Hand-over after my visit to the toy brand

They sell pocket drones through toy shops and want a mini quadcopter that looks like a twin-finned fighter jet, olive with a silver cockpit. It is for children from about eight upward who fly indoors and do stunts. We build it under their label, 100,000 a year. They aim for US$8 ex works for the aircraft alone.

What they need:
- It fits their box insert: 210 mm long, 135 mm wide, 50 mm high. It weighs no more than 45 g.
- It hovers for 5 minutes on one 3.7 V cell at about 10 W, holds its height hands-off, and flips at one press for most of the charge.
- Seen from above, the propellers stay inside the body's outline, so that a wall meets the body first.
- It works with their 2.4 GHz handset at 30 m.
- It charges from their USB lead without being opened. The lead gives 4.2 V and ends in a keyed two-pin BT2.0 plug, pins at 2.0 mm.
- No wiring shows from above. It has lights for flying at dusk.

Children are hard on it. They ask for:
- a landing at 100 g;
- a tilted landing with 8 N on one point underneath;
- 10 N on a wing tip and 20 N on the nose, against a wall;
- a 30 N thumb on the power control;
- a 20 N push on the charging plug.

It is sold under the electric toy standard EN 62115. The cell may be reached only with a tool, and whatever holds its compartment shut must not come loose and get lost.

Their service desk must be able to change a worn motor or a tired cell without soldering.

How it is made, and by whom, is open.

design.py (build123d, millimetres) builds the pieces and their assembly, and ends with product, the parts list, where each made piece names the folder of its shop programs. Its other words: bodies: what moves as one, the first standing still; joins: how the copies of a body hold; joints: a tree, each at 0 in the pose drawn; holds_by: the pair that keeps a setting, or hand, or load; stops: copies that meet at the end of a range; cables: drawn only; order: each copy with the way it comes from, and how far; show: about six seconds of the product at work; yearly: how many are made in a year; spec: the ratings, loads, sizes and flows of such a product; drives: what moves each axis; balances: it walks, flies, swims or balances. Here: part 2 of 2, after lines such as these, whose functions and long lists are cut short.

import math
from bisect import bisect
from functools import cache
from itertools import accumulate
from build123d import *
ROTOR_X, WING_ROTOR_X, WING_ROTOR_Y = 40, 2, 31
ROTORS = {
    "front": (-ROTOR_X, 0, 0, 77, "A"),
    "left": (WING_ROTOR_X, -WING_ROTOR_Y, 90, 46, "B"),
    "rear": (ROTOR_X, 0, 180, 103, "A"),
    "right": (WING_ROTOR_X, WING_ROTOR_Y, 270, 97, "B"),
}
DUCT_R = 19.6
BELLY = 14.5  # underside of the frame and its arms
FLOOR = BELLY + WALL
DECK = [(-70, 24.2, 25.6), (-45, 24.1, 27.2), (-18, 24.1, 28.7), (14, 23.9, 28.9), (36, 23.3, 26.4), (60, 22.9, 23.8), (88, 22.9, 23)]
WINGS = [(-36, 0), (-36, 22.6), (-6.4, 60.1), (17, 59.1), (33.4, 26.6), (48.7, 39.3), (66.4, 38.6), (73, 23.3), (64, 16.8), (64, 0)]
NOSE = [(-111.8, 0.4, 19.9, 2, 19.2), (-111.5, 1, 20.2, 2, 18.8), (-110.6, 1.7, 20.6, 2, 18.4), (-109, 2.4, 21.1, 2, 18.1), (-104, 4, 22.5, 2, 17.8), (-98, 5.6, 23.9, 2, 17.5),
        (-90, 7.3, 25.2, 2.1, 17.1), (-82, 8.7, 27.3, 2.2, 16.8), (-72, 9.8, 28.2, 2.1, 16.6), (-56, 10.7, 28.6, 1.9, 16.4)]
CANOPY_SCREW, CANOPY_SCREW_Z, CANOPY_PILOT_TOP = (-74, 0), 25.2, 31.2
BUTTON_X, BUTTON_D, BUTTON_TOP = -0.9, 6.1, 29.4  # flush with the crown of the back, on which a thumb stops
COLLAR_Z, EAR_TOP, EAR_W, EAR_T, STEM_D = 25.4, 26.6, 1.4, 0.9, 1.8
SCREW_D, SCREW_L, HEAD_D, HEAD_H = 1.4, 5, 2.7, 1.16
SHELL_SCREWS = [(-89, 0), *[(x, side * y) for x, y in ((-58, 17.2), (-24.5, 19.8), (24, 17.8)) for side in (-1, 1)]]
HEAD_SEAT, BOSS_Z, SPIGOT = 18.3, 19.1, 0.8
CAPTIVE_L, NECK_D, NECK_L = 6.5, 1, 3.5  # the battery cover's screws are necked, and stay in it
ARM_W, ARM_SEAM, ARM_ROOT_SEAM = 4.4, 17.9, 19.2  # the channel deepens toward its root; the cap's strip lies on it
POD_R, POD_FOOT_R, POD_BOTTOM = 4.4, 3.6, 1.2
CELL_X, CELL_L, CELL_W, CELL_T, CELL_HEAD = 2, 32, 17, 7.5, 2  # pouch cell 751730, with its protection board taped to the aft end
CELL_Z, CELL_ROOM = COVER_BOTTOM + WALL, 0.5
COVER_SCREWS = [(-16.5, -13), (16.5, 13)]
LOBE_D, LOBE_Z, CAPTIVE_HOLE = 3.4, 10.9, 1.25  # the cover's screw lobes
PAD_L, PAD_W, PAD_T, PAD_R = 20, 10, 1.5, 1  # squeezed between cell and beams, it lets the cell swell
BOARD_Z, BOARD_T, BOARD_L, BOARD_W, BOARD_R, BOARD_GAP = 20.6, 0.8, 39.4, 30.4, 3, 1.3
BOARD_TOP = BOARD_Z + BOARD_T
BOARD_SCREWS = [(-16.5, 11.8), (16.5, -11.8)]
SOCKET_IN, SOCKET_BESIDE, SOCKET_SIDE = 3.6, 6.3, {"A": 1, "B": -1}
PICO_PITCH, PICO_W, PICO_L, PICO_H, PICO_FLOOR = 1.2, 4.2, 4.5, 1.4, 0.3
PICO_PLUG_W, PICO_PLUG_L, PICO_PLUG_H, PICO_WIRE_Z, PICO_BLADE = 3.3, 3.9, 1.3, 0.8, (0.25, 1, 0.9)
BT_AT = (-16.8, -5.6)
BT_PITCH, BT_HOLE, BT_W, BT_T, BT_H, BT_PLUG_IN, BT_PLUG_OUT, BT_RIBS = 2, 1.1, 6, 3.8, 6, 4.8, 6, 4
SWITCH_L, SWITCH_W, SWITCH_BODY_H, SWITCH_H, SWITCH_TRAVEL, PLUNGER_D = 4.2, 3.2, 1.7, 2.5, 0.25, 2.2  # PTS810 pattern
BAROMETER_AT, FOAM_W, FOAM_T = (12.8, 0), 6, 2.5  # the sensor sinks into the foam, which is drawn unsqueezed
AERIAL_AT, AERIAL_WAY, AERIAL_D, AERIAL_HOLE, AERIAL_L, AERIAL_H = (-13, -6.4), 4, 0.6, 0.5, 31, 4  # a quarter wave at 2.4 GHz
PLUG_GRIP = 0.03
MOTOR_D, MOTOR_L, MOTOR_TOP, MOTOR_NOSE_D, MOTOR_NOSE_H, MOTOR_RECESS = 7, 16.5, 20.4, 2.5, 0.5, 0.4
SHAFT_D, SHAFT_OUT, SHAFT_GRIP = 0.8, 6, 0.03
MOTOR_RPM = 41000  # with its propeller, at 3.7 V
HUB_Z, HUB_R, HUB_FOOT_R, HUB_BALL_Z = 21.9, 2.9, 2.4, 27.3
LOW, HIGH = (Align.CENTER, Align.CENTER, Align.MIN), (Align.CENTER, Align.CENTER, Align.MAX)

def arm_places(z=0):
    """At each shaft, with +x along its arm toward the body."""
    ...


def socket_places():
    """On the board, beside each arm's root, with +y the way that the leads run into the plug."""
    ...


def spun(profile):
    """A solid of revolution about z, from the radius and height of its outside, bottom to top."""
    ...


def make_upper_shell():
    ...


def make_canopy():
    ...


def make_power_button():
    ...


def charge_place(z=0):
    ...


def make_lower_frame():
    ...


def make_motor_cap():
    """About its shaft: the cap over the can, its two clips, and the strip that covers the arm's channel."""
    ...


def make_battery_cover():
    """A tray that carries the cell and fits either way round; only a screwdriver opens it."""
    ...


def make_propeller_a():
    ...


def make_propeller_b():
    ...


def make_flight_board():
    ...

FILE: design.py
def pad(length, width, thickness):
    with BuildPart() as part:
        with BuildSketch():
            RectangleRounded(length, width, PAD_R)
        extrude(amount=thickness)
    return part.part


def make_barometer_foam():
    return pad(FOAM_W, FOAM_W, FOAM_T)


def make_cell_pad():
    return pad(PAD_L, PAD_W, PAD_T)


def make_cell():
    """The pouch, and aft of it the taped head that holds its protection board."""
    with BuildPart() as cell:
        with Locations((-CELL_HEAD / 2, 0)):
            Box(CELL_L - CELL_HEAD, CELL_W, CELL_T, align=LOW)
        fillet(cell.edges().filter_by(Axis.X), 1.5)
        fillet(cell.faces().sort_by(Axis.X)[0].edges(), 0.7)
        with BuildSketch(Plane.YZ.offset(CELL_L / 2)), Locations((0, CELL_T / 2)):
            RectangleRounded(CELL_W - 0.2, CELL_T - 0.6, 1.2)
        extrude(amount=-CELL_HEAD)
    return cell.part


def make_aerial():
    """Insulated wire that rises from its pad and lies aft over the board."""
    with BuildPart() as wire:
        with BuildLine(Plane.XZ):
            FilletPolyline((0, 0), (0, AERIAL_H), (AERIAL_L - AERIAL_H, AERIAL_H), radius=3 * AERIAL_D)
        with BuildSketch():
            Circle(AERIAL_D / 2)
        sweep()
        Cylinder(AERIAL_HOLE / 2 - 0.07, BOARD_T + 0.5, align=HIGH)
    return wire.part


def make_motor_can():
    """The front face lies on z = 0."""
    with BuildPart() as can:
        Cylinder(MOTOR_D / 2, MOTOR_L, align=HIGH)
        fillet(can.edges().group_by(Axis.Z)[-1], 0.4)
        Cylinder(MOTOR_NOSE_D / 2, MOTOR_NOSE_H, align=LOW)
        with Locations((0, 0, -MOTOR_L)):  # the brush cap lies inside the rolled rim
            Cylinder(MOTOR_D / 2 - 0.5, MOTOR_RECESS, align=LOW, mode=Mode.SUBTRACT)
        with Locations((0, 0, MOTOR_NOSE_H)):
            Hole(SHAFT_D / 2 + 0.02, MOTOR_L - 1.5)
    return can.part


def make_motor_shaft():
    with BuildPart() as shaft:
        with Locations((0, 0, SHAFT_OUT)):
            Cylinder(SHAFT_D / 2, SHAFT_OUT + MOTOR_L - 2.1, align=HIGH)
        chamfer(shaft.edges().group_by(Axis.Z)[-1], 0.1)
    return shaft.part


def screw(length, neck=()):
    with BuildPart() as part:
        add(spun([(0.15, -length), (SCREW_D / 2, -length + 0.8 * SCREW_D), *(neck or [(SCREW_D / 2, 0)]), (HEAD_D / 2, 0), (HEAD_D / 2, 0.6 * HEAD_H), (0.35 * HEAD_D, HEAD_H)]))
        with Locations((0, 0, HEAD_H)), PolarLocations(0, 2, angular_range=180):
            Box(SCREW_D, 0.3, HEAD_H / 2, align=HIGH, mode=Mode.SUBTRACT)
    return part.part


def make_screw():
    return screw(SCREW_L)


def make_cover_screw():
    return screw(CAPTIVE_L, [(SCREW_D / 2, -NECK_L), (NECK_D / 2, -NECK_L), (NECK_D / 2, 0)])


def pico_plug(grip=0):
    """With the key on its nose and a slot for each of the socket's two blades; the leads enter from -y."""
    with BuildPart() as plug:
        with Locations((0, -PICO_L / 2, PICO_FLOOR)):
            Box(PICO_PLUG_W + grip, PICO_PLUG_L, PICO_PLUG_H, align=(Align.CENTER, Align.MIN, Align.MIN))
            Box(PICO_PITCH, PICO_L, PICO_PLUG_H, align=(Align.CENTER, Align.MIN, Align.MIN))
        thick, length, height = PICO_BLADE
        with Locations((0, length / 2, PICO_FLOOR)), GridLocations(PICO_PITCH, 0, 2, 1):
            Box(thick - grip, length - grip, height, align=LOW, mode=Mode.SUBTRACT)
    return plug.part


def make_motor_socket():
    """On the board at z = 0, open upward."""
    with BuildPart() as socket:
        Box(PICO_W, PICO_L, PICO_H, align=LOW)
        add(pico_plug(), mode=Mode.SUBTRACT)
    return socket.part


def make_motor_plug():
    return pico_plug(PLUG_GRIP)


def bt_nose(grip=0):
    """The part of the battery plug that enters its socket, with the key on one side."""
    with BuildPart() as nose:
        with Locations((0, 0, -BT_H)):
            Box(BT_T - 1.2 + grip, BT_W - 1.2 + grip, BT_PLUG_IN, align=LOW)
            with Locations((BT_T / 2 - 0.6, 0)):
                Box(1.2, 1, BT_PLUG_IN, align=LOW)
    return nose.part


def make_battery_socket():
    """Under the board, whose underside is z = 0."""
    with BuildPart() as socket:
        Box(BT_T, BT_W, BT_H, align=HIGH)
        add(bt_nose(), mode=Mode.SUBTRACT)
        with GridLocations(0, BT_PITCH, 1, 2):
            Cylinder(BT_HOLE / 2 - 0.05, BOARD_T + 0.8, align=LOW)
    return socket.part


def make_battery_plug():
    with BuildPart() as plug:
        add(bt_nose(PLUG_GRIP))
        with Locations((0, 0, -BT_H)):
            Box(BT_T - 0.6, BT_W, BT_PLUG_OUT, align=HIGH)
        rib = BT_PLUG_OUT / (2 * BT_RIBS - 1)
        with Locations(*[(0, 0, -BT_H - 2 * n * rib) for n in range(BT_RIBS)]):
            Box(BT_T, BT_W, rib, align=HIGH)
    return plug.part


def make_charging_socket():
    """Under the board, whose underside is z = 0; its two contacts lie deep in their holes."""
    with BuildPart() as socket:
        Box(BT_T, BT_W, BT_H - BT_PLUG_IN, align=HIGH)
        add(bt_nose())
        with GridLocations(0, BT_PITCH, 1, 2):
            Cylinder(BT_HOLE / 2 - 0.05, BOARD_T + 0.8, align=LOW)
            with Locations((0, 0, -BT_H)):
                Cylinder(BT_HOLE / 2, BT_PLUG_IN, align=LOW, mode=Mode.SUBTRACT)
    return socket.part


def make_switch_body():
    with BuildPart() as body:
        Box(SWITCH_L, SWITCH_W, SWITCH_BODY_H, align=LOW)
        with Locations((0, 0, SWITCH_BODY_H)):
            Hole(PLUNGER_D / 2 + 0.03, 1 + SWITCH_TRAVEL)
    return body.part


def make_switch_plunger():
    with BuildPart() as plunger:
        with Locations((0, 0, SWITCH_BODY_H - 1)):
            Cylinder(PLUNGER_D / 2, SWITCH_H - SWITCH_BODY_H + 1, align=LOW)
    return plunger.part


def rotor_place(name, z=0):
    x, y, _, blades, _ = ROTORS[name]
    return Location((x, y, z), (0, 0, blades))


if __name__ == "__main__":
    can, shaft, cap, tapping, captive = make_motor_can(), make_motor_shaft(), make_motor_cap(), make_screw(), make_cover_screw()
    propeller_a, propeller_b, socket, plug = make_propeller_a(), make_propeller_b(), make_motor_socket(), make_motor_plug()
    assembly = Compound(children=[
        Location((0, 0, 0)) * make_lower_frame(),  # Lower frame-1
        Location((0, 0, 0)) * make_upper_shell(),  # Upper shell-1
        Location((0, 0, 0)) * make_canopy(),  # Canopy-1
        Location((BUTTON_X, 0, 0)) * make_power_button(),  # Power button-1
        *[place * cap for place in arm_places()],  # Motor cap
        *[place * can for place in arm_places(MOTOR_TOP)[0::2]],  # Motor A
        *[place * can for place in arm_places(MOTOR_TOP)[1::2]],  # Motor B
        *[place * shaft for place in arm_places(MOTOR_TOP)[0::2]],  # Motor A shaft
        *[place * shaft for place in arm_places(MOTOR_TOP)[1::2]],  # Motor B shaft
        *[rotor_place(name) * propeller_a for name in ("front", "rear")],  # Propeller A
        *[rotor_place(name) * propeller_b for name in ("left", "right")],  # Propeller B
        Location((0, 0, BOARD_Z)) * make_flight_board(),  # Flight board-1
        Location((*BAROMETER_AT, BOARD_TOP)) * make_barometer_foam(),  # Barometer foam-1
        Location((*AERIAL_AT, BOARD_TOP), AERIAL_WAY) * make_aerial(),  # Aerial-1
        Location((BUTTON_X, 0, BOARD_TOP)) * make_switch_body(),  # Switch-1
        Location((BUTTON_X, 0, BOARD_TOP)) * make_switch_plunger(),  # Switch plunger-1
        *[place * socket for place in socket_places()],  # Motor socket
        *[place * plug for place in socket_places()],  # Motor plug
        Location((*BT_AT, BOARD_Z)) * make_battery_socket(),  # Battery socket-1
        Location((*BT_AT, BOARD_Z)) * make_battery_plug(),  # Battery plug-1
        charge_place(BOARD_Z) * make_charging_socket(),  # Charging socket-1
        Location((CELL_X, 0, CELL_Z)) * make_cell(),  # Cell-1
        Location((CELL_X, 0, CELL_Z + CELL_T)) * make_cell_pad(),  # Cell pad-1
        Location((0, 0, 0)) * make_battery_cover(),  # Battery cover-1
        *[Location((x, y, HEAD_SEAT), (180, 0, 0)) * tapping for x, y in SHELL_SCREWS],  # Shell screw
        *[Location((x, y, BOARD_TOP)) * tapping for x, y in BOARD_SCREWS],  # Board screw
        Location((*CANOPY_SCREW, CANOPY_SCREW_Z), (180, 0, 0)) * tapping,  # Canopy screw-1
        *[Location((x, y, LOBE_Z), (180, 0, 0)) * captive for x, y in COVER_SCREWS],  # Cover screw
    ])

# ================================================================ wiring
MOTOR_WIRE, CELL_WIRE = 0.7, 1.4  # AWG 28 and thin-walled AWG 22
MOTOR_BEND, CELL_BEND = 3 * MOTOR_WIRE, 3 * CELL_WIRE
LEAD_COLOURS = {"A": ("blue pvc", "red pvc"), "B": ("black pvc", "white pvc")}
LEAD_GAP = 0.05
# the lead nearer to its socket, then the other: how far in from the opening's face it rises, and its slant toward the plug
LEAD_RISES = [(1.7, 25), (2.1, 35)]


def motor_lead(name, pole):
    """Out of the brush cap, up the cup's inner slot, along the covered channel, up through the board's notch and over into its plug; pole: 1 is plus, -1 minus."""
    place, hand = arm_places()[list(ROTORS).index(name)], ROTORS[name][-1]
    side, across = SOCKET_SIDE[hand], pole * (MOTOR_WIRE / 2 + LEAD_GAP)
    rise, slant = LEAD_RISES[pole != side]
    end_cap, climb, rise = MOTOR_TOP - MOTOR_L + MOTOR_RECESS, (MOTOR_D + MOTOR_WIRE) / 2 + 2 * LEAD_GAP, DUCT_R + rise
    in_arm, at_plug, over = FLOOR + MOTOR_WIRE, BOARD_TOP + PICO_WIRE_Z, Vector(math.sin(math.radians(slant)), side * math.cos(math.radians(slant)), 0)
    points = [
        ((climb - 2 * MOTOR_BEND, across, end_cap), (0, 0, -1)),
        ((climb - MOTOR_BEND, across, end_cap - MOTOR_BEND), (1, 0, 0)),
        ((climb, across, end_cap), (0, 0, 1)),
        ((climb, across, in_arm - MOTOR_BEND), (0, 0, 1)),
        ((climb + MOTOR_BEND, across, in_arm), (1, 0, 0)),
        ((rise - MOTOR_BEND, across, at_plug - 2 * MOTOR_BEND), (1, 0, 0)),
        ((rise, across, at_plug - MOTOR_BEND), (0, 0, 1)),
        (Vector(rise, across, at_plug) + over * MOTOR_BEND, over),
        ((DUCT_R + SOCKET_IN - pole * side * PICO_PITCH / 2, side * (SOCKET_BESIDE - PICO_L / 2), at_plug), (0, side, 0))]
    through = [["frame", list((place * Pos(point)).position), list(Vector(way).rotate(Axis.Z, ROTORS[name][2]))] for point, way in points]
    return {"d": MOTOR_WIRE, "finish": LEAD_COLOURS[hand][pole > 0], "through": through}


def cell_lead(n, colour):
    """About 45 long, so that the cell can lie aside while its plug is gripped: from its taped head along its right side, and round its front into the boot."""
    beside, front = (CELL_W + CELL_WIRE) / 2 + 0.3, CELL_X - CELL_L / 2
    high, low = BELLY - 1 - n * (CELL_WIRE + 2 * LEAD_GAP), BOARD_Z - BT_H - BT_PLUG_OUT / 2 - n * (CELL_WIRE + 2 * LEAD_GAP)
    return {"d": CELL_WIRE, "finish": colour, "through": [
        ["frame", [CELL_X + CELL_L / 2 - CELL_HEAD / 2, CELL_W / 2 - 0.1, high], [-1, 0.5, 0]],
        ["frame", [CELL_X + CELL_L / 2 - CELL_HEAD / 2 - CELL_BEND, beside, high], [-1, 0, 0]],
        ["frame", [front + 1, beside, high], [-1, 0, 0]],
        ["frame", [front + 1 - CELL_BEND, beside - CELL_BEND, high], [0, -1, 0]],
        ["frame", [BT_AT[0], BT_AT[1] + BT_W / 2, low], [0, -1, 0]]]}


# ================================================================ product
OLIVE, DARK, BLACK = "#2c3d1e plastic", "#18221a plastic", "#0c0c10 plastic"
MOTOR = "coreless motor 716, can 7 x 16.5, shaft 0.8, 3.7 V 1.5 A, 17000 rpm a volt, 0.75 ohm, AWG 28 leads cut to length, "
MOTOR_A, MOTOR_B = MOTOR + "clockwise, red and blue leads", MOTOR + "anticlockwise, black and white leads"
SWITCH = "tactile push switch 4.2 x 3.2 x 2.5, surface mount, 1.6 N, 16 V 50 mA"
TAPPING = f"TAPPING {SCREW_D}x{SCREW_L}"
# the letter and number of each rotor's motor and propeller
COPY = {"front": ("A", 1), "left": ("B", 1), "rear": ("A", 2), "right": ("B", 2)}
CANS = [f"Motor {hand}-{n}" for hand, n in COPY.values()]
MOTOR_SHAFTS = [f"Motor {hand} shaft-{n}" for hand, n in COPY.values()]
PROPELLERS = [f"Propeller {hand}-{n}" for hand, n in COPY.values()]
UP, DOWN = [0, 0, 1], [0, 0, -1]


def copies(piece, count):
    return [f"{piece}-{n + 1}" for n in range(count)]


def turns(*counts):
    """Where the rotors stand after so many turns, each in its own sense."""
    return {f"{name} rotor": 360 * count for name, count in zip(ROTORS, counts)}


product = {
    "name": "Jet-shaped mini quadcopter",
    "yearly": 100000,
    "pieces": {
        "Upper shell": {"folder": "upper_shell", "material": "PP", "finish": OLIVE},
        "Lower frame": {"folder": "lower_frame", "material": "PP", "finish": DARK},
        "Canopy": {"folder": "canopy", "material": "ABS", "finish": "#d4d5d8 paint"},
        "Power button": {"folder": "power_button", "material": "PP", "finish": OLIVE},
        "Motor cap": {"folder": "motor_cap", "material": "PP", "finish": DARK},
        "Propeller A": {"folder": "propeller_a", "material": "PA6", "finish": BLACK},
        "Propeller B": {"folder": "propeller_b", "material": "PA6", "finish": BLACK},
        "Battery cover": {"folder": "battery_cover", "material": "PP", "finish": DARK},
        "Flight board": {"folder": "flight_board", "material": "FR4", "finish": "green"},
        "Barometer foam": {"folder": "barometer_foam", "material": "foam", "finish": "dark grey foam"},
        "Cell pad": {"folder": "cell_pad", "material": "foam", "finish": "white foam"},
        "Motor A": {"bought": MOTOR_A, "material": "steel, nickel plated", "finish": "nickel", "grams": 2.45},
        "Motor A shaft": {"bought": MOTOR_A, "material": "stainless steel", "finish": "steel", "grams": 0.1},
        "Motor B": {"bought": MOTOR_B, "material": "steel, nickel plated", "finish": "nickel", "grams": 2.45},
        "Motor B shaft": {"bought": MOTOR_B, "material": "stainless steel", "finish": "steel", "grams": 0.1},
        "Motor socket": {"bought": "board socket Molex Pico-EZmate 78171-0002, 2 pins at 1.2, 3 A, keyed, plugged from above", "material": "nylon, brass", "finish": "black plastic", "grams": 0.04},
        "Motor plug": {"bought": "plug Molex Pico-EZmate 78172-0002, 2 pins at 1.2, 3 A, keyed, crimped to the motor leads", "material": "nylon, bronze", "finish": "white plastic", "grams": 0.03},
        "Battery socket": {"bought": "board socket BT2.0, 2 solid pins of 1.0, 9 A, keyed", "material": "nylon, brass", "finish": "white plastic", "grams": 0.15},
        "Battery plug": {"bought": "plug BT2.0, 2 pins, 9 A, keyed, right-angled, with a ribbed boot moulded over the cell leads", "material": "nylon, bronze", "finish": "white plastic", "grams": 0.2},
        "Charging socket": {"bought": "board socket BT2.0, the cell's half, 2 sunk contacts for pins of 1.0, 9 A, keyed", "material": "nylon, bronze", "finish": "white plastic", "grams": 0.15},
        "Cell": {"bought": "lithium polymer pouch cell 751730, 3.7 V, 260 mAh, 30C, 32 long with its protection board, two AWG 22 leads", "material": "foil pouch, lithium polymer", "finish": "silver foil", "grams": 7.5},
        "Aerial": {"bought": "wire aerial 2.4 GHz, 31 long, insulated copper", "material": "copper wire in pvc", "finish": "white pvc", "grams": 0.03},
        "Switch": {"bought": SWITCH, "material": "nylon, stainless steel", "finish": "steel", "grams": 0.04},
        "Switch plunger": {"bought": SWITCH, "material": "nylon", "finish": "black plastic", "grams": 0.01},
        "Shell screw": {"bought": TAPPING},
        "Board screw": {"bought": TAPPING},
        "Canopy screw": {"bought": TAPPING},
        "Cover screw": {"bought": f"captive tapping screw {SCREW_D} x {CAPTIVE_L}, pan head, cross recess, necked shank", "material": "steel", "finish": "zinc steel", "grams": 0.09,
                        "threads": [{"male": True, "d": SCREW_D, "pitch": -0.45, "from": [0, 0, -NECK_L], "to": [0, 0, -CAPTIVE_L]}]},
    },
    "bodies": {
        "frame": ["Lower frame-1"],
        **{f"{name} rotor": [shaft, propeller] for name, shaft, propeller in zip(ROTORS, MOTOR_SHAFTS, PROPELLERS)},
        "button": ["Power button-1", "Switch plunger-1"],
    },
    "joins": [
        # each can stands on its ledge between crush ribs, and its cap's clips keep it there
        *[[can, "Lower frame-1", "press"] for can in CANS],
        *[[cap, can, "press"] for cap, can in zip(copies("Motor cap", 4), CANS)],
        *[[cap, "Lower frame-1", "snap"] for cap in copies("Motor cap", 4)],
        *[[propeller, shaft, "press"] for propeller, shaft in zip(PROPELLERS, MOTOR_SHAFTS)],
        *[[part, "Flight board-1", "solder"] for part in [*copies("Motor socket", 4), "Battery socket-1", "Charging socket-1", "Switch-1", "Aerial-1"]],
        # the plugs hold by their sprung contacts and pull out by hand
        *[[plug, socket, "press"] for plug, socket in zip(copies("Motor plug", 4), copies("Motor socket", 4))],
        ["Battery plug-1", "Battery socket-1", "press"],
        ["Power button-1", "Switch plunger-1", "rests"],
        ["Barometer foam-1", "Flight board-1", "glue"],
        ["Cell pad-1", "Cell-1", "glue"],
        ["Cell-1", "Battery cover-1", "rests"],  # the pad, drawn unsqueezed, presses it there
    ],
    "joints": [
        *[{"name": f"{name} rotor", "type": "hinge", "on": "frame", "moves": f"{name} rotor", "at": [x, y, HUB_Z], "axis": DOWN if hand == "A" else UP} for name, (x, y, _, _, hand) in ROTORS.items()],
        # the switch's dome springs the button back; the button's free lift off the plunger is left out of the range
        {"name": "power button", "type": "slide", "on": "frame", "moves": "button", "at": [BUTTON_X, 0, EAR_TOP], "axis": DOWN, "range": [0, SWITCH_TRAVEL], "holds_by": ["Switch plunger-1", "Switch-1"]},
    ],
    "stops": [
        {"joint": "power button", "at": SWITCH_TRAVEL, "between": ["Switch plunger-1", "Switch-1"]},
    ],
    # direct drive: 0.75 mN m at 1.5 A, 2.4 mN m stalled
    "drives": [{"joint": f"{name} rotor", "by": [can, shaft], "rated": 0.00075, "peak": 0.0024, "speed": MOTOR_RPM * 6, "brake": False} for name, can, shaft in zip(ROTORS, CANS, MOTOR_SHAFTS)],
    "balances": True,
    # Rails: VBAT, 3.7 V from the cell (7.8 A) by two AWG 22 leads, the 9 A BT2.0 plug and J5: 2.7 A hovering, 6 A at full power.
    #        +3V0, 3.0 V and 40 mA from regulator U5, only while switched on: controller U1, radio U2, inertial sensor U3, barometer U4 and the four lights.
    #        CHARGE, 4.2 V and 0.25 A from the charger in the USB lead, by J7 in the belly and the 0.5 A resettable fuse F5 to VBAT. The cell stays in and
    #        plugged; its own protection board cuts it off above 4.28 V, below 2.5 V and when shorted.
    # Motors: front on F1, J1 and Q1, left on F2, J2 and Q2, rear on F3, J3 and Q3, right on F4, J4 and Q4: a resettable fuse (holds 2 A, trips at 4 A),
    #        a 3 A plug, two AWG 28 leads through the arm, and a 5 A low-side MOSFET with a freewheel diode; 0.7 A hovering and 1.5 A at full power.
    #        A start or a jam draws 4 A for a moment. U1 reads each motor's shunt, R18 to R21, holds their sum within 7.8 A and cuts all four within 0.1 s of a jam; if it fails to, the
    #        fuse trips. They have no brakes and no encoders.
    # Sensors: U3 and U4 on the I2C bus; the cell's voltage by a divider; U2 on SPI, with the wire aerial on J6.
    # Stop: switch SW1, under the power button, resets U1 through Q5, so that the pull-downs cut the drives whatever the firmware does. The first press
    #        turns U5 on and U1 holds it on; after the next, U1 lets it drop. Off, the board draws 2 uA.
    # The controller's firmware, the handset and the charging lead are left out
    "cables": [*[motor_lead(name, pole) for name in ROTORS for pole in (1, -1)], cell_lead(0, "red pvc"), cell_lead(1, "black pvc")],
    "order": [
        {"put": ["Lower frame-1"]},
        *[{"put": [can, shaft], "from": UP, "travel": 25} for can, shaft in zip(CANS, MOTOR_SHAFTS)],
        {"put": copies("Motor cap", 4), "from": UP, "travel": 15},  # over the leads, which lie in the channels by now
        {"group": "board", "steps": [
            {"put": ["Flight board-1"]},
            {"put": ["Switch-1", "Switch plunger-1"], "from": UP, "travel": 10},
            {"put": copies("Motor socket", 4), "from": UP, "travel": 10},
            {"put": ["Battery socket-1", "Charging socket-1"], "from": DOWN, "travel": 10},
            {"put": ["Barometer foam-1"], "from": UP, "travel": 10},
            {"put": ["Aerial-1"], "from": UP, "travel": 10}]},
        {"put": ["@board"], "from": UP, "travel": 25},
        {"put": copies("Board screw", 2), "from": UP, "travel": 15},
        {"put": copies("Motor plug", 4), "from": UP, "travel": 10},  # each stands up from its arm's root, in its notch of the board
        # the shell lies on its back while it takes the button, and is closed on the frame that way up
        {"group": "top", "steps": [
            {"put": ["Upper shell-1"]},
            {"put": ["Canopy-1"], "from": UP, "travel": 15},
            {"put": ["Canopy screw-1"], "from": DOWN, "travel": 15},
            {"put": ["Power button-1"], "from": DOWN, "travel": 15}]},
        {"put": ["@top"], "from": UP, "travel": 25},
        {"put": copies("Shell screw", len(SHELL_SCREWS)), "from": DOWN, "travel": 25},
        {"put": PROPELLERS, "from": UP, "travel": 15},
        {"group": "battery", "steps": [{"put": ["Cell-1"]}, {"put": ["Cell pad-1"], "from": UP, "travel": 15}]},
        {"put": ["Battery plug-1"], "from": DOWN, "travel": 25},  # the cell lies beside the bay meanwhile
        {"put": ["@battery"], "from": DOWN, "travel": 25},
        {"put": ["Battery cover-1"], "from": DOWN, "travel": 25},
        {"put": copies("Cover screw", 2), "from": DOWN, "travel": 25},
    ],
    "show": [
        {"move": {"power button": SWITCH_TRAVEL}, "seconds": 0.3},
        {"move": {"power button": 0}, "light": True, "seconds": 0.3},
        {"move": turns(2, 2, 2, 2), "seconds": 1.2},
        {"move": turns(6, 6, 6, 6), "seconds": 1.2, "steady": True},
        {"move": turns(8, 9, 10, 9), "seconds": 1, "steady": True},
        {"move": turns(11, 13, 13, 11), "seconds": 1, "steady": True},
        {"move": turns(15, 15, 17, 13), "seconds": 1, "steady": True},
    ],
    "spec": {"grams": 40.5, "size": [184, 120, 41], "volts": 3.7, "watts": 10, "run_hours": 0.085, "loads": [
        *[{"on": can, "newtons": 0.21, "way": UP} for can in CANS],  # full thrust
        {"joint": "power button", "newtons": 30},  # a thumb
        {"on": "Lower frame-1", "newtons": 3.2, "way": DOWN, "at": [ROTOR_X, 0, ARM_SEAM]},  # a motor's weight in a landing at 100 g
        {"on": "Lower frame-1", "newtons": 3.2, "way": DOWN, "at": [WING_ROTOR_X, WING_ROTOR_Y, ARM_SEAM]},
        {"on": "Lower frame-1", "newtons": 8, "way": UP, "at": [WING_ROTOR_X, WING_ROTOR_Y, POD_BOTTOM]},  # a tilted landing on one cup
        {"on": "Charging socket-1", "newtons": 20, "way": UP},  # a hard push of the charging lead's plug
        {"on": "Battery plug-1", "newtons": 10, "way": UP},
        {"on": "Battery cover-1", "newtons": 8.5, "way": DOWN},  # the cell's weight in that landing
        {"on": "Upper shell-1", "newtons": 10, "way": [0, -1, 0], "at": [WING_ROTOR_X, WINGS[3][1], DECK[2][1]]},  # a wing tip against a wall
        {"on": "Upper shell-1", "newtons": 20, "way": [1, 0, 0], "at": [NOSE[1][0], 0, NOSE[1][2]]}]},  # the nose against a wall
}
